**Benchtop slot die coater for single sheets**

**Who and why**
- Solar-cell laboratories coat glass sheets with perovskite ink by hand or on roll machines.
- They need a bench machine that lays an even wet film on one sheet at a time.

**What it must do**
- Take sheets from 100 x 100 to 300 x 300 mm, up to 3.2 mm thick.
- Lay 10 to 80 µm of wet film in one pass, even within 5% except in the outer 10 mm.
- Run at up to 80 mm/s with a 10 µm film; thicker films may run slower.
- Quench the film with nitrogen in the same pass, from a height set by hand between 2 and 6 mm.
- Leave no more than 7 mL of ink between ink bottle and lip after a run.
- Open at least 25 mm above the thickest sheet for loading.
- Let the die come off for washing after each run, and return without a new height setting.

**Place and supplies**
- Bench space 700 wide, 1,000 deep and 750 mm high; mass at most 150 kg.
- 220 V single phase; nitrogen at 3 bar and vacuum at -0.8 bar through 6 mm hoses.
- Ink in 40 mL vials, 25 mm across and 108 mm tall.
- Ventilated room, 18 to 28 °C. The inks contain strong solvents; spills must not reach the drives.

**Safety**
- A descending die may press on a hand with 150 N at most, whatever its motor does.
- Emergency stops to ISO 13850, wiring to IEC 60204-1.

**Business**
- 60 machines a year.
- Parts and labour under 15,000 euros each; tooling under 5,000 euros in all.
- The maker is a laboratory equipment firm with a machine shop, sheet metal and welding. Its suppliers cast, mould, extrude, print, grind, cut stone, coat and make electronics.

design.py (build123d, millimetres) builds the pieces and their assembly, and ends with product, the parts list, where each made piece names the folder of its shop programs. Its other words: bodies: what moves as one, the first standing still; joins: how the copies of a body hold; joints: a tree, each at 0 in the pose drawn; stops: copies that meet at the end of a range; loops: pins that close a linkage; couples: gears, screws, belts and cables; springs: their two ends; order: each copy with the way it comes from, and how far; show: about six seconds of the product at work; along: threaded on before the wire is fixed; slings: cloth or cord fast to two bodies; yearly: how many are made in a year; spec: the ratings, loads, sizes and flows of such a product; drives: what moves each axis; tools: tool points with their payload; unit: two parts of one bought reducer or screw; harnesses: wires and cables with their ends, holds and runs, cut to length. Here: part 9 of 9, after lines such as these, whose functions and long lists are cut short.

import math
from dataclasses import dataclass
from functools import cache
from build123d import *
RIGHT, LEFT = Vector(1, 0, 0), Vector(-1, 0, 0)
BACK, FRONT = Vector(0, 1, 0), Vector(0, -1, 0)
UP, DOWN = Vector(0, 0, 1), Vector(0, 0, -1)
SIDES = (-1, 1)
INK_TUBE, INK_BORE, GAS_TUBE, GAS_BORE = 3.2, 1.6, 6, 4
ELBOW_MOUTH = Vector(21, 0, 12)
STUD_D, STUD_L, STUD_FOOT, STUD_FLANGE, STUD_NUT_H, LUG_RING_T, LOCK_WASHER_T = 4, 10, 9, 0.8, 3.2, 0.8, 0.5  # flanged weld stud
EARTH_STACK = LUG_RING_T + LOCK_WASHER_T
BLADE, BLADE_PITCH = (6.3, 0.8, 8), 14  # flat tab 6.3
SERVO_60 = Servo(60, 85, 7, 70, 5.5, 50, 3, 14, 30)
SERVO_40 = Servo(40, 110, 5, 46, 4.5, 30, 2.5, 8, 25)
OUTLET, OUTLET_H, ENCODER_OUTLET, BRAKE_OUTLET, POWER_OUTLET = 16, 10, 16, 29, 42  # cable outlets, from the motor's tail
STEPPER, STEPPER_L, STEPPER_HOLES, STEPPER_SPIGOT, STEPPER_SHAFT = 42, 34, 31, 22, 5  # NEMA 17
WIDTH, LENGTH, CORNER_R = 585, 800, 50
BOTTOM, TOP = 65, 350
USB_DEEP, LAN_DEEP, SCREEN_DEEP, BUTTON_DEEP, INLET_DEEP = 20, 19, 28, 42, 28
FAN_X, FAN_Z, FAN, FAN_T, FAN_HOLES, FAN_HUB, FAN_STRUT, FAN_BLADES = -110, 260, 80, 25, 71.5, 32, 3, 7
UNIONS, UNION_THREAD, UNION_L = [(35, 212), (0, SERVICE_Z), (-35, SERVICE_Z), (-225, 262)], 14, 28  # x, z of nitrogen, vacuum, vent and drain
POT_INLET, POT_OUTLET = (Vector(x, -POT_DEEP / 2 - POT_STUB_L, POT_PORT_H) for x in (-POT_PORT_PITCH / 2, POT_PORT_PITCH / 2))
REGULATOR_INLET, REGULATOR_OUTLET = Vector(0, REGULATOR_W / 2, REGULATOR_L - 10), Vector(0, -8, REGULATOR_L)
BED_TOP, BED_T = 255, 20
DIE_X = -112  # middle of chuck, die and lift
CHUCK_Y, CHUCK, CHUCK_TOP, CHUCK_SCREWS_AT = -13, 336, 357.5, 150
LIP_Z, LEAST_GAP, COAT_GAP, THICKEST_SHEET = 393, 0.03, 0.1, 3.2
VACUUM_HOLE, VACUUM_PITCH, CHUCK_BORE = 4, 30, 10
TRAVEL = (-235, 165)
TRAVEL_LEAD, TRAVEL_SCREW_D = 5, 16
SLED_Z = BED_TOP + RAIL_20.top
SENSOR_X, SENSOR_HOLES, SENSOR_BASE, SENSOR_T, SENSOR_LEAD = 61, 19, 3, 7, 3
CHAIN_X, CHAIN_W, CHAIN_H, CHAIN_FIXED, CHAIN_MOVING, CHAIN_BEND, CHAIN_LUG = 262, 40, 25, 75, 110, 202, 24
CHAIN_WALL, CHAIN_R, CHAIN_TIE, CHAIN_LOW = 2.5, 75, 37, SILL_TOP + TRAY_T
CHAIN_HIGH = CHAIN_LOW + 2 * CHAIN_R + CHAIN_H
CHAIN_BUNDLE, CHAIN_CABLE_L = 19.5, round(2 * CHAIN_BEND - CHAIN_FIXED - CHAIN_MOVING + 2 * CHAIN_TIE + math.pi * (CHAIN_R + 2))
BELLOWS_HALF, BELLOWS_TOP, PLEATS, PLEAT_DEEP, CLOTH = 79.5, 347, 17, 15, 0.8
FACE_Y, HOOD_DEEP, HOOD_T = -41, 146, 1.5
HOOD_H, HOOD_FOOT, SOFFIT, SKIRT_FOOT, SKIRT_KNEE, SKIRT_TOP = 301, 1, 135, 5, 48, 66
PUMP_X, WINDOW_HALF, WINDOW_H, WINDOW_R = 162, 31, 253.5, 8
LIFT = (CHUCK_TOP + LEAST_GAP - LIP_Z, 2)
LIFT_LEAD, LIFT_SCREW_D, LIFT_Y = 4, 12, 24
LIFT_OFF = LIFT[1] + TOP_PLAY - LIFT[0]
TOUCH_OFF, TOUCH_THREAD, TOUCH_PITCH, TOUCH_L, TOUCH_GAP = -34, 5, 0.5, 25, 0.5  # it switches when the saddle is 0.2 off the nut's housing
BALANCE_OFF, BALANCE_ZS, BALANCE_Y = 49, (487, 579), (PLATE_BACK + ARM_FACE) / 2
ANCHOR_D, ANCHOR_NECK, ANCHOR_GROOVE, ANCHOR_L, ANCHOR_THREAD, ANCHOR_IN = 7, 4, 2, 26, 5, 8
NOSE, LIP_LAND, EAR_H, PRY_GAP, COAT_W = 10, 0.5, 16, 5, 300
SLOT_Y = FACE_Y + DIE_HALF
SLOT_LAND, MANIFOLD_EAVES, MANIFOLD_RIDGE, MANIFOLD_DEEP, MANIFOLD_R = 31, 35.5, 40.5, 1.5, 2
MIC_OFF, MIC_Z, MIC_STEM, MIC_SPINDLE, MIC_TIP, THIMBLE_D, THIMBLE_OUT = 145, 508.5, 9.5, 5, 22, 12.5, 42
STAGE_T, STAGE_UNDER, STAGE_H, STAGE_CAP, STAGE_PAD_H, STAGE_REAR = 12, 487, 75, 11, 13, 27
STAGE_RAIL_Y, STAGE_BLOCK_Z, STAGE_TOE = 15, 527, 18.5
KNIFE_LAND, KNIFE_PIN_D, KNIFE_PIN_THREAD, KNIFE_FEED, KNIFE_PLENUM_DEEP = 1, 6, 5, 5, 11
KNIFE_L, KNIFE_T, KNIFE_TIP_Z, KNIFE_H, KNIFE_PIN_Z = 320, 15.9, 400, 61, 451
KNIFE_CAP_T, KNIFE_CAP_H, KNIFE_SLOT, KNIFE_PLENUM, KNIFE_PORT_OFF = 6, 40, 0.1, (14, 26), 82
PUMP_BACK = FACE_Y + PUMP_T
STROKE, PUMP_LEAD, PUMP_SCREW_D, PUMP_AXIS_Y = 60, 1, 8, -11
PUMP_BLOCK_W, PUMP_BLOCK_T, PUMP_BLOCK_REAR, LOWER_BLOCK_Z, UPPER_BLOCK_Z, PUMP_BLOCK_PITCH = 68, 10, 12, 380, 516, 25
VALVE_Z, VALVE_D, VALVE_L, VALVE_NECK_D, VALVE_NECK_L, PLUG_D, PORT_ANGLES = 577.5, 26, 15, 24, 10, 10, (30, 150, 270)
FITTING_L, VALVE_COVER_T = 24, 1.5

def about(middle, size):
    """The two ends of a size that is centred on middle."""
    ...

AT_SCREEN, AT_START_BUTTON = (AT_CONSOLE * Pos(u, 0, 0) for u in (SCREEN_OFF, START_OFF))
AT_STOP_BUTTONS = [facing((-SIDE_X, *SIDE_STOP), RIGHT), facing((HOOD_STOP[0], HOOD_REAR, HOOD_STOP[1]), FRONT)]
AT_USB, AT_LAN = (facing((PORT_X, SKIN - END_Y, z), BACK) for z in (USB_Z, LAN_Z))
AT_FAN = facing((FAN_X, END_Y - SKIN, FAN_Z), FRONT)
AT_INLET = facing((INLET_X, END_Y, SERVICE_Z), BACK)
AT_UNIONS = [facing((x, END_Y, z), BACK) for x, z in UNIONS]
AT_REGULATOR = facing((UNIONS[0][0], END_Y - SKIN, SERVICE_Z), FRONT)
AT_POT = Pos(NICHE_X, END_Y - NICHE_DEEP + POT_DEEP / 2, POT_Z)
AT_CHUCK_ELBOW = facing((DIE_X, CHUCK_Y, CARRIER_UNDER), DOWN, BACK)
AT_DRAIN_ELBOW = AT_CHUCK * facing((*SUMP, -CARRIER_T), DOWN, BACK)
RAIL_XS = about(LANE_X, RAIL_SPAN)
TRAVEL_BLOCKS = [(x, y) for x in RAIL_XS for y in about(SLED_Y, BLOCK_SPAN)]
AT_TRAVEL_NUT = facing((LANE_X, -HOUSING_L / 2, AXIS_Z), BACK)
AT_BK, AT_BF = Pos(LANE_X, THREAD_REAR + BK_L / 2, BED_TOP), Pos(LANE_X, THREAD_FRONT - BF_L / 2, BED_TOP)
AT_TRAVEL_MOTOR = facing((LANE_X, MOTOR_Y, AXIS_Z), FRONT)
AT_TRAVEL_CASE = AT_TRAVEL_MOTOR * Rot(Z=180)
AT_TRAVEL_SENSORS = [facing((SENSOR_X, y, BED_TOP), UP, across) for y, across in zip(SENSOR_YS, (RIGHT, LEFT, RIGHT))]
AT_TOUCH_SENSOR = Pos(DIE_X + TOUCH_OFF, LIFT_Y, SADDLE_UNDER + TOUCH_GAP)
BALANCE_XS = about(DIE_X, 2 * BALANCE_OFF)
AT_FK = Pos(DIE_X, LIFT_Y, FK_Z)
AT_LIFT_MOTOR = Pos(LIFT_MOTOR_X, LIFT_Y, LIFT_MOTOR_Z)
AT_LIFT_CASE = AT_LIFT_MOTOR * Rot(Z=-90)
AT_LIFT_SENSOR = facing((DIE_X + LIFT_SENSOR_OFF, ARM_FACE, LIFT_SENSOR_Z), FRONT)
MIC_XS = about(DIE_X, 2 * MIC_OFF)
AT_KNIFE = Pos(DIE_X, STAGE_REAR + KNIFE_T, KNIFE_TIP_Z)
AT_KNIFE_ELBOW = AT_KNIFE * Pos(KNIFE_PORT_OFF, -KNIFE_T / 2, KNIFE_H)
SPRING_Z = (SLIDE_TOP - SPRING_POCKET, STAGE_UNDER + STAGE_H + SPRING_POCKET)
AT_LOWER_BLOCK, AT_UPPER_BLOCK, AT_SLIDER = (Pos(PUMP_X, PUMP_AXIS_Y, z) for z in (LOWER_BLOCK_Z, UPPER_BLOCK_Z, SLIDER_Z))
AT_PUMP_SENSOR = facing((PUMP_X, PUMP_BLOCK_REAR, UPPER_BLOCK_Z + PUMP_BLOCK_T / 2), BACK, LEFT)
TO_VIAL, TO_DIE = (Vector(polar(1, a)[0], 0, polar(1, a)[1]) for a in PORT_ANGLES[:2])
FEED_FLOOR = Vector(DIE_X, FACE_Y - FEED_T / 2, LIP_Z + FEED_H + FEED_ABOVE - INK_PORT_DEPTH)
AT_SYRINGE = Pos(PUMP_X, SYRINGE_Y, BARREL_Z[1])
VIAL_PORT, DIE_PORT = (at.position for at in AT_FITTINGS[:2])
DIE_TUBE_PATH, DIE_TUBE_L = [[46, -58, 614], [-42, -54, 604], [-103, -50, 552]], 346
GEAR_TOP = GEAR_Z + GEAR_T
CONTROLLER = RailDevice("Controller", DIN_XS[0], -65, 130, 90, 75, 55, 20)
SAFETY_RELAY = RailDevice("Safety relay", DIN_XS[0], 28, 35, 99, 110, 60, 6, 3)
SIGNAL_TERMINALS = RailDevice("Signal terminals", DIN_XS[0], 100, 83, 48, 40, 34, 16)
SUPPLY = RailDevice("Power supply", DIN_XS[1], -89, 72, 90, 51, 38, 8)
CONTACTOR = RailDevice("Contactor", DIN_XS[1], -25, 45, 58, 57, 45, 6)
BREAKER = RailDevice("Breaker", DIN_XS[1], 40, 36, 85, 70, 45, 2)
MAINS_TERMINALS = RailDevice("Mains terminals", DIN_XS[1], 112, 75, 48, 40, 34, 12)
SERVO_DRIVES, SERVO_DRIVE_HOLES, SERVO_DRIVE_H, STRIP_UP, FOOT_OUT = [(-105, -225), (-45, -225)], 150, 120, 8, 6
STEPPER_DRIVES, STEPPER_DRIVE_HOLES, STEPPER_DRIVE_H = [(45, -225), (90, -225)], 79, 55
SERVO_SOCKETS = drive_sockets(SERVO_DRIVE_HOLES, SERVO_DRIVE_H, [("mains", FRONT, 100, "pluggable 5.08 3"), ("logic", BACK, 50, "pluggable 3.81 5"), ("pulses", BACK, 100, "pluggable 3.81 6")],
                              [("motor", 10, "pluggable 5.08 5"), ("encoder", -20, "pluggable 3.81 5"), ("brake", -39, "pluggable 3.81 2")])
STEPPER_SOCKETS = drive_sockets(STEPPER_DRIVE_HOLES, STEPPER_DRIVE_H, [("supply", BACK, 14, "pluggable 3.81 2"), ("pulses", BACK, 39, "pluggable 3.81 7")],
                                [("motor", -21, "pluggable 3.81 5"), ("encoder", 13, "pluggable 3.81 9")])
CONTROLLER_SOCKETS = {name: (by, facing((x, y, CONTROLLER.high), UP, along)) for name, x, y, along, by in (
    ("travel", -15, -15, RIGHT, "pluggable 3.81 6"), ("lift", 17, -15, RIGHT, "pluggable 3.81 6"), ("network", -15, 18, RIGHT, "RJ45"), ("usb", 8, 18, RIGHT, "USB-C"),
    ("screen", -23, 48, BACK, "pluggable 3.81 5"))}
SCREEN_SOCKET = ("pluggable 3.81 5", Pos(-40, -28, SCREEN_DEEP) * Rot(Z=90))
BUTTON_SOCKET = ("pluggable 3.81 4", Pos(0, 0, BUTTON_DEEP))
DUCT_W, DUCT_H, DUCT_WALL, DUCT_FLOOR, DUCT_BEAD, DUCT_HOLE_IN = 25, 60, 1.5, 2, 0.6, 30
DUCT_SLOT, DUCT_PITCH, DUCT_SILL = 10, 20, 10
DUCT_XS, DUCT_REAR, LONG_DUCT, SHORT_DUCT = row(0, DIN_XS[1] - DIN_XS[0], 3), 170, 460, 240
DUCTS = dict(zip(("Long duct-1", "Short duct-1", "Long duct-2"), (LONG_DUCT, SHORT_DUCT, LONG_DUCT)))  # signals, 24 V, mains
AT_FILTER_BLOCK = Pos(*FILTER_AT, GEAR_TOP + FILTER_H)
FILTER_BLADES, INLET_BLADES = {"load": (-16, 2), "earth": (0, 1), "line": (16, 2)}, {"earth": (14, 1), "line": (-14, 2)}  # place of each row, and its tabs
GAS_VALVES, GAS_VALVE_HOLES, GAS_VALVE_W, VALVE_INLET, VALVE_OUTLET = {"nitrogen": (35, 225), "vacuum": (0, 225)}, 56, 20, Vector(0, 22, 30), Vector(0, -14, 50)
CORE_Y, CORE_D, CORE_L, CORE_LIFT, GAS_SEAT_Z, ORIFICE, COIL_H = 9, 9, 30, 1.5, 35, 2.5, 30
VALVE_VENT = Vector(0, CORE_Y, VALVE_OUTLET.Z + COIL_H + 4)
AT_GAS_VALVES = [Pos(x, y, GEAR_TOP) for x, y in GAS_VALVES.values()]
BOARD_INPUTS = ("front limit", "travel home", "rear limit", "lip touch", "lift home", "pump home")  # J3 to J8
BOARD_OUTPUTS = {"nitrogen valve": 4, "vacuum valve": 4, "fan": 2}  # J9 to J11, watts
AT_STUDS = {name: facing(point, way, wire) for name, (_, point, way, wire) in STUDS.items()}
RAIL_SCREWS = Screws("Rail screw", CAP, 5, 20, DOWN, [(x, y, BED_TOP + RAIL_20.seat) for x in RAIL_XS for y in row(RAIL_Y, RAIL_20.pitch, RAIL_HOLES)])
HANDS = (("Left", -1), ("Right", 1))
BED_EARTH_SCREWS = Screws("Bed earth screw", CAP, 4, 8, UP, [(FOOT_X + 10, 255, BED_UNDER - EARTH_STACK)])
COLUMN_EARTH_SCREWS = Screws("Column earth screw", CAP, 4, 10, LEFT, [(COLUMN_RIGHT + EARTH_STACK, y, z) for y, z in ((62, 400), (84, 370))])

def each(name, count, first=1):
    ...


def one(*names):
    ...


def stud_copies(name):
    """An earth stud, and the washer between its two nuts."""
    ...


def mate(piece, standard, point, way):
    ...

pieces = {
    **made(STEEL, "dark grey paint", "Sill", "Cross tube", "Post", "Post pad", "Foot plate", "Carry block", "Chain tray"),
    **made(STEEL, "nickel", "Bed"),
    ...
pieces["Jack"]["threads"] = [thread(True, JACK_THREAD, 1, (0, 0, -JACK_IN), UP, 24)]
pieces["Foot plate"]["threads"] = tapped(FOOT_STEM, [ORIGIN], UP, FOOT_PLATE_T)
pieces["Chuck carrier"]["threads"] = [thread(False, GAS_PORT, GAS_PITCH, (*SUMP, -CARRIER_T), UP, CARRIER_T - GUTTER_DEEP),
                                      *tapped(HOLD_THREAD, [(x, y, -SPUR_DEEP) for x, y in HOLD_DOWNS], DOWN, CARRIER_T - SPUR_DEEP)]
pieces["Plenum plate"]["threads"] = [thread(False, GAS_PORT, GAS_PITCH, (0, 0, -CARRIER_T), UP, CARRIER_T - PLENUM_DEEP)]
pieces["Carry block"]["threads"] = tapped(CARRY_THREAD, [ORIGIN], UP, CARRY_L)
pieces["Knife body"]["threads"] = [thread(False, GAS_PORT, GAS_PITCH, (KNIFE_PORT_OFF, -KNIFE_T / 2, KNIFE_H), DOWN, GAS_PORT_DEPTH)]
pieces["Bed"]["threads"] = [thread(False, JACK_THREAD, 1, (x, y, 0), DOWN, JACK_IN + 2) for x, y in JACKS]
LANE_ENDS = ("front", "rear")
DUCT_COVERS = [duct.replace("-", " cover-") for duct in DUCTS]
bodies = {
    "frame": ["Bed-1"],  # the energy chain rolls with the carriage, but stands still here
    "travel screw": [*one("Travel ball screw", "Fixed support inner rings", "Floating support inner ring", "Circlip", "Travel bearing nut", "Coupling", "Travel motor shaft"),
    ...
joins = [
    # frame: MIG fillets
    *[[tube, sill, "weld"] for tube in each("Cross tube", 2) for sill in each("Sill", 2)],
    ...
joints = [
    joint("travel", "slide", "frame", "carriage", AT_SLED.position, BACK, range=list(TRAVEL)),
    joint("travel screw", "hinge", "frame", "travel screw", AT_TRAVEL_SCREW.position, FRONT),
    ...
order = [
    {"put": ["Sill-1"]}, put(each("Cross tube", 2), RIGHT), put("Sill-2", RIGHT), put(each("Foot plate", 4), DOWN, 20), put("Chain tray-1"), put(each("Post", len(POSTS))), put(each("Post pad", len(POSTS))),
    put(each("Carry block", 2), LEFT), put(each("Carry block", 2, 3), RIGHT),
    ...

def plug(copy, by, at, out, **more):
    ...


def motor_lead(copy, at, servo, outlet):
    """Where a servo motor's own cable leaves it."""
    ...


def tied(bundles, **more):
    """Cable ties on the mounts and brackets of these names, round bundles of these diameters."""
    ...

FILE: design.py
def cable(kind, d, start, finish, axis, *cores):
    """cores are (net, colour, amps); pins run one to one. A screen's drain wire takes the pin after the last core."""
    cores += (DRAIN_WIRE,) * ("screened" in kind)
    return {"kind": kind, "d": d, "from": start, "to": finish,
            "cores": [[net if net == "PE" else f"{axis} {net}", str(k + 1), str(k + 1), colour, amps] for k, (net, colour, amps) in enumerate(cores)]}


def phases(amps):
    return ("U", "brown", amps), ("V", "black", amps), ("W", "grey", amps), ("PE", "green-yellow", 0)


def coils(amps):
    return ("A+", "black", amps), ("A-", "green", amps), ("B+", "red", amps), ("B-", "blue", amps)


def gas_hose(start, finish):
    return {"kind": f"blue PU hose {GAS_TUBE}x{GAS_BORE}", "d": GAS_TUBE, "from": start, "to": finish}


def solvent_hose(start, finish):
    return {"kind": f"white PTFE hose {GAS_TUBE}x{GAS_BORE}", "d": GAS_TUBE, "from": start, "to": finish}


def pot_port(port):
    return plug("Catch pot head-1", "fitting", AT_POT.position + port, FRONT)


def valve_port(k, port, out):
    return plug(f"Solenoid valve-{k + 1}", "fitting", AT_GAS_VALVES[k].position + port, out)


def socket_plug(copy, at, socket, **more):
    by, mouth = socket[0], Plane(at * socket[1])
    return plug(copy, by, mouth.origin, mouth.z_dir, row=list(mouth.x_dir), **({"keyed": "coding pins"} if "pluggable" in by else {}), **more)


def servo_plug(k, socket, **more):
    return socket_plug(f"Servo drive-{k + 1}", Pos(*SERVO_DRIVES[k], GEAR_TOP), SERVO_SOCKETS[socket], **more)


def stepper_plug(k, socket, **more):
    return socket_plug(f"Stepper drive-{k + 1}", Pos(*STEPPER_DRIVES[k], GEAR_TOP), STEPPER_SOCKETS[socket], **more)


def controller_plug(socket, **more):
    return socket_plug("Controller-1", CONTROLLER.at, CONTROLLER_SOCKETS[socket], **more)


def ferrules(device, side, first, pins, tier=0):
    """Wires in neighbouring terminals of a rail device, counted from the front."""
    clamps = {pin: device.at.position + clamp for pin, clamp in zip(pins.split(), device.clamps(side, tier)[first - 1:])}
    middle = sum(clamps.values(), Vector()) / len(clamps)
    return plug(f"{device.name}-1", "ferrule", middle, side, row=list(BACK), pins={pin: list(clamp) for pin, clamp in clamps.items()})


def spades(copy, at, out):
    return plug(copy, f"spade {BLADE[0]}", at.position, out, row=list(RIGHT), pitch=BLADE_PITCH)


def filter_tabs(name):
    return spades("Filter terminals-1", AT_FILTER_BLOCK * Pos(0, FILTER_BLADES[name][0], STRIP_UP), UP)


def inlet_tabs(name):
    return spades("Mains inlet-1", AT_INLET * Pos(0, INLET_BLADES[name][0], -INLET_DEEP), FRONT)


def union_port(copy, k):
    return plug(copy, "fitting", AT_UNIONS[k].position + FRONT * UNION_L, FRONT)


def regulator_port(port, out):
    return plug("Gas regulator-1", "fitting", (AT_REGULATOR * Pos(port)).position, out)


def stud_ring(name):
    plane = Plane(AT_STUDS[name]).offset(STUD_FLANGE + STUD_NUT_H)
    return plug(stud_copies(name)[0], f"ring M{STUD_D}", plane.origin, plane.x_dir, row=list(plane.z_dir))


def screw_ring(screws, k, out):
    return plug(screws.names[k], f"ring M{screws.d}", Vector(screws.seats[k]) + screws.way * EARTH_STACK, out, row=list(-screws.way))


def board_plug(name):
    return {"board": "Interface board-1", "ref": f"J{1 + ['supply', 'controller', *BOARD_INPUTS, *BOARD_OUTPUTS].index(name)}", "keyed": "marker sleeves"}


def sensor_ends(*names):
    """Where each sensor's own cable leaves it, and its plug on the board."""
    copies, places = [*each("Travel sensor", 3), *one("Lift sensor", "Pump sensor")], [*AT_TRAVEL_SENSORS, AT_LIFT_SENSOR, AT_PUMP_SENSOR]
    slotted = [name for name in BOARD_INPUTS if name != "lip touch"]
    leads = {name: plug(copy, "lead", (at * Pos(0, SENSOR_T / 2, SENSOR_BASE)).position, Plane(at).y_dir) for name, copy, at in zip(slotted, copies, places)}
    leads["lip touch"] = plug("Touch sensor-1", "lead", AT_TOUCH_SENSOR.position + UP * TOUCH_L, UP)
    return {**{name: leads[name] for name in names}, **{f"{name} input": board_plug(name) for name in names}}


def sensor_cable(name):
    return {"kind": "3x0.14 chain cable", "d": SENSOR_LEAD, "from": f"{name} input", "to": name,
            "cores": [["+24VF", "1", "1", "brown", 0.02], [f"S{BOARD_INPUTS.index(name) + 1}", "2", "2", "black", 0.01], ["0V", "3", "3", "blue", 0.03]]}


def switched_lead(name, end, after, *via):
    """A load's own two wires, plugged into the board."""
    amps = round(BOARD_OUTPUTS[name] / 24, 2)
    return {"name": f"{name.capitalize()} lead", "after": after, "ends": {"load": end, "board": board_plug(name)},
            "holds": tied(dict.fromkeys(via[1::2], 3)), "runs": [{"via": ["load", *via, "board"], "cover": "twisted"}],
            "wires": [["+24VF", "board.1", "load.1", "0.25 mm2 red", amps], [f"SW{list(BOARD_OUTPUTS).index(name) + 1}", "board.2", "load.2", "0.25 mm2 black", amps]]}


def coil_lead(k):
    return plug(f"Solenoid coil-{k + 1}", "lead", AT_GAS_VALVES[k].position + (0, VALVE_INLET.Y - 4, VALVE_OUTLET.Z + COIL_H), UP)


def earth_strap(name, start, finish, length, after):
    return {"name": f"{name} earth strap", "after": after, "ends": {"frame": start, "sheet": finish}, "runs": [["frame", length, "sheet"]], "wires": [earth("frame.1", "sheet.1")]}


def pulse_cable(axis, cores, port, drive, *via):
    return {"name": f"{axis.capitalize()} pulse cable", "after": DUCT_COVERS[0], "ends": {"controller": port, "drive": drive},
            "holds": tied(dict.fromkeys(via[1::2], 4.7)), "runs": [["controller", *via, "drive"]],
            "cables": [cable(f"{len(cores)}x0.14 screened cable", 4.7, "controller", "drive", axis, *cores)]}


def breakouts(k, **places):
    """Where branches leave the loom in a duct, at these y."""
    return {name: {"at": [DUCT_XS[k], y, GEAR_TOP + DUCT_SILL], "along": list(BACK)} for name, y in places.items()}


def in_duct(k, *via):
    return {"via": list(via), "in": list(DUCTS)[k]}


def duct_slot(k, side, y, high):
    """Where a branch passes a duct's wall, so high above the plate."""
    return list(Vector(DUCT_XS[k], y, GEAR_TOP + high) + side * DUCT_W / 2)


def later(end, step):
    """An end that is connected at a later step than its loom is laid."""
    return {**end, "after": step}


def earth(start, finish):
    return ["PE", start, finish, "1.5 mm2 green-yellow flex"]


def mains(start, finish, amps):
    return [[net, f"{start}.{k + 1}", f"{finish}.{k + 1}", f"1 mm2 {colour}", amps] for k, (net, colour) in enumerate((("L", "brown"), ("N", "blue")))]


def control(net, start, finish, amps):
    return [net, start, finish, f"{1.5 if amps > 3 else 0.75 if amps > 0.05 else 0.5} mm2 {'white' if net == '0V' else 'violet'}", amps]


def pair(start, finish, amps):
    return control("+24V", f"plus.{start}", f"{finish}.1", amps), control("0V", f"minus.{start}", f"{finish}.2", amps)


def signal(net, start, finish):
    return [net, start, finish, "0.25 mm2 grey", 0.02]


ENCODER = ("5V", "red", 0.15), ("0V", "black", 0.15), ("S1", "white", 0.02), ("S2", "yellow", 0.02)
INDEX = ("INDEX", "brown", 0.02)
QUADRATURE = [*ENCODER[:2], *((f"E{track}{pole}", colour, 0.02) for track, colours in zip("ABZ", (("white", "brown"), ("green", "yellow"), ("grey", "pink"))) for pole, colour in zip("+-", colours))]
DRAIN_WIRE = ("SCREEN", "bare", 0)
BRAKE = ("BR+", "white", 0.3), ("BR-", "blue", 0.3)
PULSES = [(net, colour, 0.02) for net, colour in (("COM", "white"), ("PULSE", "red"), ("DIR", "green"), ("ENABLE", "yellow"), ("ALARM", "grey"))]
STOP_LOOPS = [(net, colour, 0.03) for net, colour in (("S11", "white"), ("S12", "red"), ("S21", "green"), ("S22", "yellow"))]
SCREEN_LINK = ("24V", "red", 0.2), ("0V", "black", 0.2), ("A", "green", 0.02), ("B", "yellow", 0.02)
BOARD_LINK = {"travel inputs": (11, "0V IN1 IN2 IN3"), "column inputs": (15, "IN4 IN5 IN6"), "outputs": (18, "OUT1 OUT2 OUT3")}  # first terminal of the controller, nets

# Supplies
#   220 V, 3.6 A: rear inlet with switch and 6.3 A fuse, filter, breaker C6; then the power supply and, through the contactor, both servo drives.
#   24 V, 5 A: from the power supply to controller, safety relay, servo drives' logic and interface board (fuse 2 A), and through the safety relay's
#   four contacts: 14 to the contactor's coil and the lift's brake, 24 and 34 each to one torque-off input of both servo drives and nothing else,
#   44 to both stepper drives. Two wires in a terminal share a twin ferrule. 0 V is earthed (PELV).
#   Earth: from the inlet to the terminals; from there to filter, power supply, servo drives, gear plate, bed, column and frame; straps bond each sheet.
#   Screens: each ends on a pin of its own, which the drive earths through its case on the bare gear plate, and the controller through its rail.
#   Nitrogen at 3 bar and vacuum at -0.8 bar: from outside, to two rear unions; the nitrogen passes a filter regulator, and a catch pot stands between
#   the chuck and its valve. The third union is that valve's vent; the fourth drains the chuck's gutter.
# Loads
#   Travel motor: servo drive 1; 4 x 0.5 and encoder 4 x 0.14, under the bed.
#   Lift motor and its brake: servo drive 2; 4 x 0.34, encoder 4 x 0.14 and the brake's own 2 x 0.25, through the energy chain.
#   Pump and valve motors: stepper drives 1 and 2; each has 4 x 0.14 for its coils and, under a screen of their own, four twisted pairs for its
#   encoder's supply and differential tracks, through the energy chain. The valve homes on its index, at the die's port.
#   The pump's drive is set to trip at 120 N of thrust, which is 6 bar.
#   The travel drive's torque is limited to 0.13 N m, which is 146 N of thrust, save for braking.
#   Two solenoid valves and the fan: interface board; their own leads.
#   Five slot sensors and the lip's touch sensor: interface board; their own 3 x 0.14, those of lift and pump through the energy chain.
#   Two emergency stops (two loops each, the hood's through the energy chain), start button and the contactor's mirror contact: safety relay.
#   Touchscreen, USB and network sockets: controller.
harnesses = [
    {"name": "Mains loom", "after": "End stop-1",
     "ends": {"inlet": later(inlet_tabs("earth"), "@rear cap"), "filter": filter_tabs("load"), "filter earth": filter_tabs("earth"), "breaker": ferrules(BREAKER, RIGHT, 1, "1 2"),
              "feed": ferrules(MAINS_TERMINALS, RIGHT, 3, "1 2 3 4 5"), "earths": ferrules(MAINS_TERMINALS, RIGHT, 8, "1 2 3 4 5"),
              "contactor": ferrules(CONTACTOR, RIGHT, 5, "1 2"), "supply": ferrules(SUPPLY, RIGHT, 3, "1 2 3"),
              "travel": servo_plug(0, "mains"), "lift": servo_plug(1, "mains"),
              "bed": later(screw_ring(BED_EARTH_SCREWS, 0, FRONT), "Bed screw-1"), "plate": stud_ring("Gear plate"), "frame": later(stud_ring("frame"), "Pan screw-1")},
     "holds": {**breakouts(2, m1=160, m2=80, m3=-50), **tied({"mains rear": 8.5, "mains front 1": 8, "mains front 2": 8}),
               **tied({"mains inlet": 3, "bed earth": 3, "mains front 3": 5.6}, after="Pan screw-1")},
     "runs": [["inlet", 80, "mains inlet", 105, "mains rear"], ["bed", 65, "bed earth", 120, "mains rear"], ["filter", 125, "mains rear"], ["filter earth", 125, "mains rear"],
              ["plate", 78, "mains rear"], ["frame", 80, "mains rear"], ["mains rear", 57, "m1"], in_duct(2, "m1", 80, "m2", 130, "m3", 302, [176, -270, 93], [165, -302, 93], "mains front 1"),
              ["earths", 90, duct_slot(2, LEFT, 130, 28), "m1"], ["feed", 95, duct_slot(2, LEFT, 110, 28), "m2"], ["breaker", 80, duct_slot(2, LEFT, 50, 35), "m2"],
              ["contactor", 100, duct_slot(2, LEFT, -10, 35), "m3"], ["supply", 90, duct_slot(2, LEFT, -90, 33), "m3"],
              ["mains front 1", 86, "mains front 2"], ["mains front 2", 140, "lift"], ["mains front 2", 105, [-12, -328, 118], "mains front 3", 110, "travel"]],
     "wires": [*mains("filter", "breaker", 3.6), *mains("feed", "supply", 1), *mains("contactor", "travel", 1.7), *mains("contactor", "lift", 0.9),
               earth("feed.3", "supply.3"), earth("feed.4", "travel.3"), earth("feed.5", "lift.3"),
               *(earth(f"earths.{k + 1}", f"{end}.1") for k, end in enumerate(("bed", "plate", "frame", "filter earth", "inlet")))]},
    *[{"name": name, "after": after, "ends": {"from": start, "to": finish}, "holds": tied(dict.fromkeys(way[1::2], 5)),
       "runs": [{"via": ["from", *way, "to"], "cover": "twisted"}], "wires": mains("from", "to", amps)}
      for name, start, finish, *way, amps, after in (
          ("Inlet lead", inlet_tabs("line"), filter_tabs("line"), 70, "inlet lead", 95, 3.6, "@rear cap"),
          ("Breaker link", ferrules(BREAKER, LEFT, 1, "1 2"), ferrules(MAINS_TERMINALS, LEFT, 1, "1 2"), 68, 3.6, "Controller-1"),
          ("Contactor link", ferrules(MAINS_TERMINALS, LEFT, 3, "1 2"), ferrules(CONTACTOR, LEFT, 5, "1 2"), 135, 2.6, "Controller-1"))],
    {"name": "24 V loom", "after": "End stop-1",
     "ends": {**{name: ferrules(SIGNAL_TERMINALS, RIGHT, 4 * k + 1, "1 2 3 4") for k, name in enumerate(("plus", "relay plus", "minus", "relay minus"))},
              "supply": ferrules(SUPPLY, LEFT, 7, "1 2"), "controller": ferrules(CONTROLLER, RIGHT, 18, "1 2"), "coil": ferrules(CONTACTOR, LEFT, 1, "A1 A2"),
              "relay in": ferrules(SAFETY_RELAY, RIGHT, 2, "A1 13 23 33 43", 1), "relay out": ferrules(SAFETY_RELAY, RIGHT, 2, "A2 14 24 34 44"),
              "pump": stepper_plug(0, "supply"), "valve": stepper_plug(1, "supply"),
              "travel": servo_plug(0, "logic", exit=list(RIGHT)), "lift": servo_plug(1, "logic", exit=list(RIGHT))},
     "holds": {**breakouts(1, v1=85, v2=50, v3=15, v4=-15), **tied({"24 V": 8.5})},
     "runs": [in_duct(1, "v1", 35, "v2", 35, "v3", 30, "v4", 90, "24 V"),
              ["relay minus", 105, duct_slot(1, LEFT, 130, 30), "v1"], ["minus", 85, duct_slot(1, LEFT, 110, 30), "v1"], ["relay plus", 100, duct_slot(1, LEFT, 90, 30), "v2"],
              ["plus", 85, duct_slot(1, LEFT, 70, 30), "v2"], ["relay in", 100, duct_slot(1, LEFT, 30, 48), "v2"], ["controller", 75, duct_slot(1, LEFT, -10, 40), "v3"],
              ["relay out", 80, duct_slot(1, LEFT, 10, 40), "v4"], ["coil", 85, duct_slot(1, RIGHT, -30, 38), "v4"], ["supply", 88, duct_slot(1, RIGHT, -50, 33), "v4"],
              ["pump", 100, "24 V"], ["valve", 135, "24 V"], ["lift", 85, "24 V"], ["travel", 130, [-42, -146, 112], "24 V"]],
     "wires": [*pair(1, "supply", 4.5), *pair(2, "controller", 0.6), *pair(3, "travel", 0.2), *pair(4, "lift", 0.5),
               *(control("+24V", f"relay plus.{k}", f"relay in.{pin}", amps) for k, pin, amps in ((1, "A1", 0.1), (2, "13", 0.45), (3, "23", 0.04), (3, "33", 0.04), (4, "43", 2.2))),
               *(control("0V", f"relay minus.{k + 1}", pin, amps) for k, (pin, amps) in enumerate((("relay out.A2", 0.1), ("coil.A2", 0.15), ("pump.2", 1), ("valve.2", 1.2)))),
               control("COIL", "relay out.14", "coil.A1", 0.45), control("COIL", "coil.A1", "lift.5", 0.3),  # pin 5 feeds the brake
               control("STEPPERS", "relay out.44", "pump.1", 1), control("STEPPERS", "relay out.44", "valve.1", 1.2),
               *(wire for net, contact, pin in (("STO1", 24, 3), ("STO2", 34, 4))  # the torque-off inputs share their contacts with nothing that stores charge
                 for wire in (control(net, f"relay out.{contact}", f"lift.{pin}", 0.04), control(net, f"lift.{pin}", f"travel.{pin}", 0.02)))]},
    {"name": "Contactor feedback lead", "after": DUCT_COVERS[0],
     "ends": {"relay": ferrules(SAFETY_RELAY, RIGHT, 1, "Y1 Y2", 2), "mirror": ferrules(CONTACTOR, LEFT, 3, "21 22")},
     "runs": [{"via": ["relay", 140, "mirror"], "cover": "twisted"}], "wires": [signal("Y1", "relay.Y1", "mirror.21"), signal("Y2", "relay.Y2", "mirror.22")]},
    {"name": "0 V earth link", "after": "End stop-1", "ends": {"minus": ferrules(SIGNAL_TERMINALS, LEFT, 15, "1"), "plate": stud_ring("0 V")},
     "runs": [["minus", 75, "plate"]], "wires": [["0V>PE", *earth("minus.1", "plate.1")[1:]]]},
    {"name": "Control loom", "after": "End stop-1",
     "ends": {"board supply": board_plug("supply"), "board": board_plug("controller"), "terminals": ferrules(SIGNAL_TERMINALS, LEFT, 8, "1 2"),
              **{end: ferrules(CONTROLLER, LEFT, first, nets) for end, (first, nets) in BOARD_LINK.items()}, "state": ferrules(CONTROLLER, LEFT, 6, "ready lamp 0V"),
              "loops": ferrules(SAFETY_RELAY, LEFT, 2, "1 2 3 4", 1), "reset": ferrules(SAFETY_RELAY, LEFT, 3, "S33 S34 Y32"),
              "stop": socket_plug("Emergency stop-1", AT_STOP_BUTTONS[0], BUTTON_SOCKET), "start": socket_plug("Start button-1", AT_START_BUTTON, BUTTON_SOCKET)},
     "holds": {**breakouts(0, c1=120, c2=15, c3=-25, c4=-105), **tied({"console": 6.5}, after="Pan screw-1")},
     "runs": [in_duct(0, "c1", 105, "c2", 40, "c3", 80, "c4"),
              ["board supply", 115, duct_slot(0, RIGHT, 150, 28), "c1"], ["board", 135, duct_slot(0, RIGHT, 150, 42), "c1"], ["terminals", 95, duct_slot(0, RIGHT, 90, 28), "c1"],
              ["outputs", 75, duct_slot(0, RIGHT, -10, 40), "c2"], ["column inputs", 95, duct_slot(0, RIGHT, -30, 40), "c2"], ["travel inputs", 75, duct_slot(0, RIGHT, -50, 40), "c3"],
              ["loops", 110, duct_slot(0, RIGHT, 10, 45), "c3"], ["reset", 100, duct_slot(0, RIGHT, 30, 40), "c3"], ["state", 70, duct_slot(0, RIGHT, -90, 40), "c4"],
              ["c4", 105, duct_slot(0, LEFT, -130, 45), "console"], ["stop", 330, [-185, -285, 270], [-205, -240, 190], "console"],
              {"via": ["start", 230, [-175, -215, 205], [-190, -185, 175], "console"], "cover": "sleeve"}],  # the slack lets the panel come out far enough to unplug both
     "wires": [control("+24V", "terminals.1", "board supply.1", 0.6), control("0V", "terminals.2", "board supply.2", 0.6),
               *(signal(net, f"{end}.{net}", f"board.{k + 1}") for k, (end, net) in enumerate((end, net) for end, (_, nets) in BOARD_LINK.items() for net in nets.split())),
               signal("READY", "reset.Y32", "state.ready"), signal("S33", "reset.S33", "start.1"), signal("S34", "reset.S34", "start.2"),
               signal("START LAMP", "state.lamp", "start.3"), signal("0V", "state.0V", "start.4")],
     "cables": [cable("4x0.25 cable", 4.6, "loops", "stop", "stop", *STOP_LOOPS)]},
    {"name": "Screen cable", "after": "@rear cap",
     "ends": {"port": controller_plug("screen"), "screen": socket_plug("Touchscreen-1", AT_SCREEN, SCREEN_SOCKET, exit=list(BACK))},
     "holds": tied({"screen cable": 4.4}),
     "runs": [["port", 115, "screen cable", 135, "screen"]],
     "cables": [cable("4x0.14 screened cable", 4.4, "port", "screen", "screen", *SCREEN_LINK)]},
    {"name": "Data leads", "after": "@front cap",
     "ends": {"usb": plug("USB socket-1", "lead", (AT_USB * Pos(0, 0, USB_DEEP)).position, BACK), "usb port": controller_plug("usb"),
              "network": plug("Network socket-1", "lead", (AT_LAN * Pos(0, -5, LAN_DEEP)).position, BACK), "network port": controller_plug("network")},
     "holds": tied({"data 1": 9, "data 2": 9}),
     "runs": [["usb", 140, "data 1"], ["network", 150, "data 1"], ["data 1", 140, "data 2"], ["data 2", 130, "usb port"], ["data 2", 115, "network port"]],
     "cables": [{"kind": "USB cable", "d": 4, "from": "usb", "to": "usb port", "amps": 0.5}, {"kind": "Cat6", "d": 5, "from": "network", "to": "network port"}]},
    pulse_cable("travel", PULSES, controller_plug("travel", exit=list(FRONT)), servo_plug(0, "pulses"), 64),
    pulse_cable("lift", PULSES, controller_plug("lift", exit=list(FRONT)), servo_plug(1, "pulses"), 70),
    pulse_cable("pump", [*PULSES, INDEX], ferrules(CONTROLLER, RIGHT, 1, "1 2 3 4 5 6 7"), stepper_plug(0, "pulses"), 125),
    pulse_cable("valve", [*PULSES, INDEX], ferrules(CONTROLLER, RIGHT, 8, "1 2 3 4 5 6 7"), stepper_plug(1, "pulses"), 125, "valve pulses", 68),
    switched_lead("nitrogen valve", coil_lead(0), "Controller-1", 145),
    switched_lead("vacuum valve", coil_lead(1), "Controller-1", 125),
    switched_lead("fan", plug("Fan-1", "lead", (AT_FAN * Pos(28, -FAN / 2, FAN_T - 5)).position, DOWN), "@rear cap", 145, "fan", 140),
    earth_strap("Floor pan", stud_ring("Floor pan bond"), stud_ring("Floor pan"), 72, "Pan screw-1"),
    *[earth_strap(name, stud_ring(f"{name} bond"), stud_ring(name), length, after)
      for name, length, after in (("Front wrap", 95, "@front cap"), ("Rear wrap", 130, "@rear cap"), ("Left panel", 220, "@rear cap"), ("Right panel", 130, "@rear cap"),
                                  ("Deck", 130, "@rear cap"), ("Rear cover", 115, "@hood"), ("Inner wall", 80, "Inner wall screw-1"))],
    earth_strap("Hood", screw_ring(COLUMN_EARTH_SCREWS, 1, UP), stud_ring("Hood band"), 70, "@hood"),
    {"name": "Travel sensor leads", "after": "Travel sensor screw-1",
     "ends": sensor_ends(*BOARD_INPUTS[:3]),
     "holds": tied({"sensors 1": SENSOR_LEAD, "sensors 2": SENSOR_LEAD, "sensors 3": SENSOR_LEAD, "sensors 4": 6.2, "sensors 5": 6.2, "sensors 6": 6.2}),
     "runs": [["front limit", 39, "sensors 1", 135, "sensors 2", 135, "sensors 3", 133, "sensors 4"], ["travel home", 100, "sensors 4"], ["rear limit", 100, "sensors 4"],
              ["sensors 4", 140, "sensors 5", 140, "sensors 6"], ["sensors 6", 85, "front limit input"], ["sensors 6", 90, "travel home input"], ["sensors 6", 100, "rear limit input"]],
     "cables": [sensor_cable(name) for name in BOARD_INPUTS[:3]]},
    {"name": "Travel motor cables", "after": "Travel motor screw-1",
     "ends": {"power": servo_plug(0, "motor", exit=list(RIGHT)), "feedback": servo_plug(0, "encoder", exit=list(RIGHT)),
              "motor": motor_lead("Travel motor-1", AT_TRAVEL_CASE, SERVO_60, POWER_OUTLET),
              "encoder": motor_lead("Travel motor-1", AT_TRAVEL_CASE, SERVO_60, ENCODER_OUTLET)},
     "holds": tied({f"travel {k}": 10.6 for k in range(1, 6)}),
     "runs": [["power", 140, "travel 1"], ["feedback", 150, "travel 1"], ["travel 1", 149, "travel 2", 116, "travel 3", 116, "travel 4", 116, "travel 5"],
              ["travel 5", 126, [138, 285, 215], [146, 315, 202], [154, 338, 214], "motor"], ["travel 5", 147, "encoder"]],
     "cables": [cable("4x0.5 screened cable", 6.2, "power", "motor", "travel", *phases(1.6)),
                cable("4x0.14 screened cable", 4.4, "feedback", "encoder", "travel", *ENCODER)]},
    {"name": "Carriage harness", "after": "Lift belt-1",
     "ends": {"power": servo_plug(1, "motor", exit=list(RIGHT)), "feedback": servo_plug(1, "encoder", exit=list(RIGHT)),
              "brake output": servo_plug(1, "brake", exit=list(RIGHT)), "brake": motor_lead("Lift motor-1", AT_LIFT_CASE, SERVO_40, BRAKE_OUTLET),
              "loops": ferrules(SAFETY_RELAY, RIGHT, 3, "1 2 3 4", 2), "stop": socket_plug("Emergency stop-2", AT_STOP_BUTTONS[1], BUTTON_SOCKET),
              "pump drive": stepper_plug(0, "motor", exit=list(RIGHT)), "valve drive": stepper_plug(1, "motor", exit=list(RIGHT)),
              "pump feedback": stepper_plug(0, "encoder", exit=list(RIGHT)), "valve feedback": stepper_plug(1, "encoder", exit=list(RIGHT)),
              "gas valve": valve_port(0, VALVE_OUTLET, UP),
              "motor": motor_lead("Lift motor-1", AT_LIFT_CASE, SERVO_40, POWER_OUTLET),
              "encoder": motor_lead("Lift motor-1", AT_LIFT_CASE, SERVO_40, ENCODER_OUTLET),
              "pump": plug("Pump motor-1", "lead", (PUMP_X - 8, PUMP_AXIS_Y + STEPPER / 2, LOWER_BLOCK_Z - STEPPER_L + 6), BACK),
              "pump encoder": plug("Pump motor-1", "lead", (PUMP_X + 4, PUMP_AXIS_Y + STEPPER / 2, LOWER_BLOCK_Z - STEPPER_L + 5), BACK),
              "valve": plug("Valve motor-1", "lead", (PUMP_X + 12, PUMP_BACK + 48, VALVE_Z - STEPPER / 2), DOWN),
              "valve encoder": plug("Valve motor-1", "lead", (PUMP_X + 3, PUMP_BACK + 52, VALVE_Z - STEPPER / 2), DOWN),
              "knife": plug("Gas elbow-1", "fitting", (AT_KNIFE_ELBOW * Pos(ELBOW_MOUTH)).position, RIGHT),
              "earth": ferrules(MAINS_TERMINALS, LEFT, 12, "1"), "column": screw_ring(COLUMN_EARTH_SCREWS, 0, FRONT), **sensor_ends(*BOARD_INPUTS[3:])},
     "holds": {**tied({"lift": 11, "drives": 16, "sill": 16, "sensors 7": 6.2, "gas": 11.5, "post": 11.5, "tray": 11.5, "chain foot": CHAIN_BUNDLE, "column 1": CHAIN_BUNDLE, "column 2": 19,
                       "arm": 11.5, "pump cable": 10, "column 3": 7.5, "pump plate 1": GAS_TUBE, "pump plate 2": GAS_TUBE, **{f"arm top {k}": 5 for k in range(1, 5)}, "stop loop": 4.6}),
               "chain head": {"tie": "Chain moving end-1", "at": [CHAIN_X, CHAIN_MOVING - CHAIN_TIE, CHAIN_HIGH - CHAIN_BUNDLE / 2], "along": list(BACK)}},
     "runs": [["power", 120, "lift"], ["feedback", 120, "lift"], ["brake output", 130, "lift"], ["lift", 130, "drives"], ["drives", 140, "sill", 125, "chain foot"],
              ["pump drive", 140, "drives"], ["pump feedback", 120, "drives"], ["valve drive", 105, "drives"], ["valve feedback", 76, "drives"],
              ["lip touch input", 125, "sensors 7"], ["lift home input", 120, "sensors 7"], ["pump home input", 120, "sensors 7"], ["sensors 7", 125, "gas"],
              ["loops", 130, "stop loop", 140, "gas"], ["gas valve", 92, "gas"], ["earth", 90, "gas"], ["gas", 120, "post", 135, "tray", 125, [238, -2, 130], "chain foot"],
              {"via": ["chain foot", CHAIN_CABLE_L, "chain head"], "chain": True, "in": "Energy chain-1"},
              {"via": ["chain head", 159, [238, 28, 293], [203, 27, 320], "column 1"], "dressed": True, "in": "Cable channel-1"},
              ["column 1", 66, "column 2"], ["arm", 110, "pump cable", 99, "pump"], ["pump cable", 100, "pump encoder"], ["arm", 56, "brake"],
              ["column 2", 120, "valve"], ["column 2", 120, "valve encoder"], ["column 2", 140, "motor"], ["column 3", 125, [202, 20, 598], [184, -3, 613], "stop"], ["column 2", 83, "arm", 51, "encoder"],
              ["column 2", 140, [212, 20, 505], [205, -18, 536], "pump plate 1", 42, "pump plate 2", 285, [82, -12, 550], [52, 10, 570], [24, 33, 540], "knife"],
              ["column 1", 32, "column"], ["column 2", 125, "pump home"],
              ["column 2", 119, "column 3", 105, [203, 38, 594], [196, 64, 603], "arm top 1", 112, "arm top 2", 112, "arm top 3", 150, [-90, 89, 607], [-140, 88, 607], "arm top 4"],
              ["arm top 4", 45, "lift home"], ["arm top 3", 165, [-115, 86, 608], [-146, 58, 620], [-146, 27, 605], "lip touch"]],
     "wires": [earth("earth.1", "column.1")],
     "cables": [cable("4x0.34 screened chain cable", 5.8, "power", "motor", "lift", *phases(1.1)),
                cable("2x0.25 chain cable", 4, "brake output", "brake", "lift", *BRAKE),
                cable("4x0.25 chain cable", 4.6, "loops", "stop", "hood stop", *STOP_LOOPS),
                cable("4x0.14 screened chain cable", 4.4, "feedback", "encoder", "lift", *ENCODER),
                *(cable("4x0.14 screened chain cable", 4.4, f"{axis} drive", axis, axis, *coils(amps)) for axis, amps in (("pump", 1), ("valve", 1.2))),
                *(cable("8x0.14 screened chain cable, twisted pairs", 5.6, f"{axis} feedback", f"{axis} encoder", axis, *QUADRATURE) for axis in ("pump", "valve")),
                gas_hose("gas valve", "knife"), *map(sensor_cable, BOARD_INPUTS[3:])]},
    {"name": "Chuck hose", "after": "@rear cap",  # it falls to the catch pot
     "ends": {"chuck": plug("Chuck elbow-1", "fitting", (AT_CHUCK_ELBOW * Pos(ELBOW_MOUTH)).position, BACK), "pot": pot_port(POT_INLET)},
     "runs": [["chuck", 342, "pot"]], "cables": [solvent_hose("chuck", "pot")]},
    *[{"name": name, "after": after, "ends": {"from": start, "to": finish}, "runs": [["from", length, "to"]], "cables": [gas_hose("from", "to")]}
      for name, start, finish, length, after in (
          ("Regulator hose", union_port("Bulkhead union-1", 0), regulator_port(REGULATOR_INLET, UP), 68, "Regulator nut-1"),
          ("Nitrogen feed hose", regulator_port(REGULATOR_OUTLET, FRONT), valve_port(0, VALVE_INLET, BACK), 86, "@rear cap"),
          ("Vacuum feed hose", union_port("Bulkhead union-2", 1), valve_port(1, VALVE_INLET, BACK), 143, "@rear cap"),
          ("Catch pot hose", pot_port(POT_OUTLET), valve_port(1, VALVE_OUTLET, UP), 220, "@rear cap"),
          ("Vent hose", union_port("Bulkhead union-3", 2), plug("Solenoid coil-2", "fitting", AT_GAS_VALVES[1].position + VALVE_VENT, UP), 170, "@rear cap"))],
    {"name": "Drain hose", "after": "@rear cap",
     "ends": {"gutter": plug("Drain elbow-1", "fitting", (AT_DRAIN_ELBOW * Pos(ELBOW_MOUTH)).position, BACK), "union": union_port("Drain union-1", 3)},
     "runs": [["gutter", 206, "union"]], "cables": [solvent_hose("gutter", "union")]},
    {"name": "Ink line",
     "ends": {"valve": plug("Tube nut-2", "fitting", DIE_PORT + TO_DIE * FITTING_L, TO_DIE), "die": plug("Tube nut-3", "fitting", FEED_FLOOR + UP * FITTING_L, UP)},
     "runs": [["valve", DIE_TUBE_L, *DIE_TUBE_PATH, "die"]],
     "cables": [{"kind": "white PTFE hose 3.2x1.6", "d": INK_TUBE, "from": "valve", "to": "die"}]},
]

COAT_L = 210  # an A4 sheet laid across; the chuck takes 300
COAT_END, COAT_START = about(CHUCK_Y - SLOT_Y, COAT_L)
COAT_HEIGHT = CHUCK_TOP + THICKEST_SHEET + COAT_GAP - LIP_Z
THRUST = {"travel": 720, "lift": 850, "plunger": 250}  # newtons at each motor's rated torque


def travel_to(y):
    """The cloth draws each bellows' first stiffener along by one pleat's share."""
    return {"travel": y, **{f"{end} pleat": -s * y / PLEATS for end, s in zip(LANE_ENDS, SIDES)}}


product = {
    "name": "Sheet slot die coater 300 x 300",
    "yearly": 60,

    "pieces": pieces,
    "bodies": bodies,
    "joins": joins,
    "joints": joints,
    "stops": [
        *[{"joint": "travel", "at": at, "between": ["Carriage-1", buffer]} for at, buffer in zip(TRAVEL, each("Buffer", 2))],
        {"joint": "lift", "at": LIFT[0], "between": one("Lift stop screw", "Lower stop pin")},
        {"joint": "lift", "at": LIFT[1], "between": one("Lift stop pin", "Arm")},
        {"joint": "lift-off", "at": 0, "between": one("Lift saddle", "Lift nut housing")},
        {"joint": "lift-off", "at": LIFT_OFF, "between": ["Lift saddle-1", "Lift stop pin-2"]},
        {"joint": "plunger", "at": -STROKE, "between": ["Pump slider-1", "Lower pump block-1"]},
        {"joint": "plunger", "at": 0, "between": ["Plunger tip-1", "Syringe cap-1"]},
        *[{"joint": medium, "at": at, "between": [f"Solenoid core-{k + 1}", f"Solenoid {part}-{k + 1}"]}
          for k, medium in enumerate(GAS_VALVES) for at, part in ((0, "valve"), (CORE_LIFT, "coil"))]],
    "loops": [
        {"type": "slot", "between": ["knife", "right slide"], "at": [MIC_XS[1], STAGE_REAR + KNIFE_T / 2, KNIFE_PIN_Z], "axis": list(BACK), "along": list(RIGHT)},
        # each slot has one flank, which spring and weight keep on the micrometer's ball
        *[{"type": "slot", "between": [f"{hand.lower()} slide", f"{hand.lower()} thimble"], "at": [x, FACE_Y + MIC_TIP, MIC_Z], "axis": list(BACK), "along": list((FRONT + UP).normalized())}
          for (hand, _), x in zip(HANDS, MIC_XS)]],
    "couples": [
        {"follows": "travel screw", "drive": "travel", "ratio": 360 / TRAVEL_LEAD, "between": one("Travel ball screw", "Travel ball nut"), "unit": True},
        {"follows": "lift screw", "drive": "lift", "ratio": 360 / LIFT_LEAD, "between": one("Lift ball screw", "Lift ball nut"), "unit": True},
        {"follows": "lift motor", "drive": "lift screw", "between": one("Motor pulley", "Screw pulley"), "belt": "Lift belt-1"},
        {"follows": "pump screw", "drive": "plunger", "ratio": 360 / PUMP_LEAD, "between": one("Pump lead screw", "Pump nut"), "unit": True}],
    "slings": [sling for k, end in enumerate(LANE_ENDS)
               for sling in ([f"Bellows end pleat-{k + 1}", "frame", f"{end} stiffener"], [f"{end.capitalize()} bellows-1", f"{end} stiffener", "carriage"])],
    "springs": [*({"copy": f"Stage spring-{k + 1}", "from": [f"{hand.lower()} slide", [x, STAGE_RAIL_Y, SPRING_Z[0]]], "to": ["lift", [x, STAGE_RAIL_Y, SPRING_Z[1]]]}
                  for k, ((hand, _), x) in enumerate(zip(HANDS, MIC_XS))),
                *({"copy": f"Balance spring-{k + 1}", "from": ["lift", [x, BALANCE_Y, BALANCE_ZS[0] - ANCHOR_NECK / 2]], "to": ["carriage", [x, BALANCE_Y, BALANCE_ZS[1] + ANCHOR_NECK / 2]]}
                  for k, x in enumerate(BALANCE_XS))],
    "drives": [
        {"joint": "travel", "by": one("Travel motor", "Travel motor shaft"), "rated": THRUST["travel"], "peak": 2100, "speed": 100, "brake": False},
        {"joint": "lift", "by": one("Lift motor", "Lift motor shaft"), "rated": THRUST["lift"], "peak": 2500, "speed": 20, "brake": True},  # at the nut, which can't pull the die down
        {"joint": "plunger", "by": one("Pump motor", "Pump lead screw"), "rated": THRUST["plunger"], "peak": 300, "speed": 3, "brake": False},
        {"joint": "valve", "by": one("Valve motor", "Valve motor shaft"), "rated": 0.3, "peak": 0.4, "speed": 240, "brake": False},
        {"joint": "fan", "by": one("Fan", "Fan rotor"), "rated": 0.003, "peak": 0.005, "speed": 16800, "brake": False},
        *[{"joint": medium, "by": [f"Solenoid coil-{k + 1}", f"Solenoid core-{k + 1}"], "rated": 5, "peak": 8, "speed": 100, "brake": False} for k, medium in enumerate(GAS_VALVES)]],
    "tools": [{"on": "Die front-1", "at": [DIE_X, SLOT_Y, LIP_Z], "payload_kg": 0.02},  # the ink in the die
              {"on": "Chuck-1", "at": [DIE_X, CHUCK_Y, CHUCK_TOP], "payload_kg": 0.75}],  # glass 300 x 300 x 3.2
    "harnesses": harnesses,
    "order": order,
    "show": [
        {"move": {"valve": 120, "vacuum": CORE_LIFT}, "seconds": 0.4},
        {"move": {"plunger": -STROKE, **travel_to(COAT_START)}, "seconds": 1.4},
        {"move": {"valve": 0, "lift": COAT_HEIGHT, "left micrometer": -720, "right micrometer": -720, "nitrogen": CORE_LIFT}, "seconds": 0.8},
        {"move": {**travel_to(COAT_END), "plunger": 0, "fan": 3600}, "seconds": 3, "steady": True},
        {"move": {"lift": 0, "left micrometer": 0, "right micrometer": 0, "nitrogen": 0}, "seconds": 0.6},
        {"move": {**travel_to(0), "vacuum": 0}, "seconds": 1}],
    "spec": {
        "size": [WIDTH, LENGTH, TOP + HOOD_H],
        "grams": 128000,
        "volts": 220, "watts": 800,
        "mates": [
            mate("Bed", "rail bed 20", (RAIL_XS[0], RAIL_SCREWS.seats[4][1], BED_TOP), UP),
            mate("Bed", "BK 12 base", AT_BK.position, UP),
            mate("Bed", "BF 12 base", AT_BF.position, UP),
            mate("Carriage", "square block 20 table", (*TRAVEL_BLOCKS[0], SLED_Z), DOWN),
            mate("Travel nut housing", "nut housing 16", AT_TRAVEL_NUT.position, FRONT),
            mate("Motor bracket", "servo 60 input", AT_TRAVEL_MOTOR.position, BACK),
            mate("Motor mount", "servo 40 input", AT_LIFT_MOTOR.position, DOWN),
            mate("Bearing plate", "FK 10 mount", AT_FK.position, UP),
            mate("Lower pump block", "NEMA 17 mount", AT_LOWER_BLOCK.position, DOWN),
            mate("Plenum plate", "G1/8 port", AT_CHUCK_ELBOW.position, DOWN),
            mate("Knife body", "G1/8 port", AT_KNIFE_ELBOW.position, UP),
            mate("Left panel", "22 hole", AT_STOP_BUTTONS[0].position, LEFT),
            mate("Bulkhead union", "push-in 6", AT_UNIONS[0].position + BACK * 4, BACK)],
        "work": [
            {"drive": "travel", "by": "motor", "out": "travel", "travel": TRAVEL[1] - TRAVEL[0], "newtons": 100, "rated": THRUST["travel"]},  # wipers, bellows, chain and the start
            {"drive": "lift", "by": "motor", "out": "lift", "travel": LIFT[1] - LIFT[0], "newtons": 150, "rated": THRUST["lift"]},  # the lifted weight
            {"drive": "plunger", "by": "motor", "out": "plunger", "travel": STROKE, "newtons": 70, "rated": THRUST["plunger"]}],  # 3 bar, and the tip's drag
        "loads": [{"in": "Die front-1", "bar": 3}, {"in": "Knife body-1", "bar": 3}, {"on": "Chuck-1", "newtons": 200, "way": list(DOWN), "at": [DIE_X, CHUCK_Y, CHUCK_TOP]}],
        "flows": [
            {"of": "solvent ink", "bar": 3, "in": list(FEED_FLOOR + DOWN), "out": [DIE_X + COAT_W / 2 - MANIFOLD_R, SLOT_Y - MANIFOLD_DEEP / 2, LIP_Z + SLOT_LAND + MANIFOLD_R], "bore": 1},
            {"of": "solvent ink", "bar": 3, "in": list(AT_SYRINGE.position + UP * 2), "out": list(DIE_PORT + TO_DIE * (FITTING_L - 2)), "open": {"valve": 0}, "shut": {"valve": 120}, "bore": 1},
            {"of": "air", "bar": -0.8, "in": [DIE_X + VACUUM_PITCH, CHUCK_Y + VACUUM_PITCH, CHUCK_TOP - 2], "out": list((AT_CHUCK_ELBOW * Pos(ELBOW_MOUTH + LEFT * 2)).position), "bore": 2.5},
            {"of": "air", "bar": -0.8, "in": list(AT_POT.position + POT_INLET + BACK * 2), "out": list(AT_POT.position + POT_OUTLET + BACK * 2), "bore": 2.5},
            {"of": "nitrogen", "bar": 3, "in": list((AT_KNIFE_ELBOW * Pos(ELBOW_MOUTH + LEFT * 2)).position),
             "out": list(AT_KNIFE.position + (5 - COAT_W / 2, -KNIFE_PLENUM_DEEP / 2, sum(KNIFE_PLENUM) / 2)), "bore": 2.5},
            *[{"of": gas, "bar": bar, "in": list(at.position + VALVE_INLET + FRONT * 2), "out": list(at.position + VALVE_OUTLET + DOWN * 2),
               "open": {medium: CORE_LIFT}, "shut": {medium: 0}, "bore": 1.2} for medium, at, (gas, bar) in zip(GAS_VALVES, AT_GAS_VALVES, (("nitrogen", 3), ("air", -0.8)))]]},
}
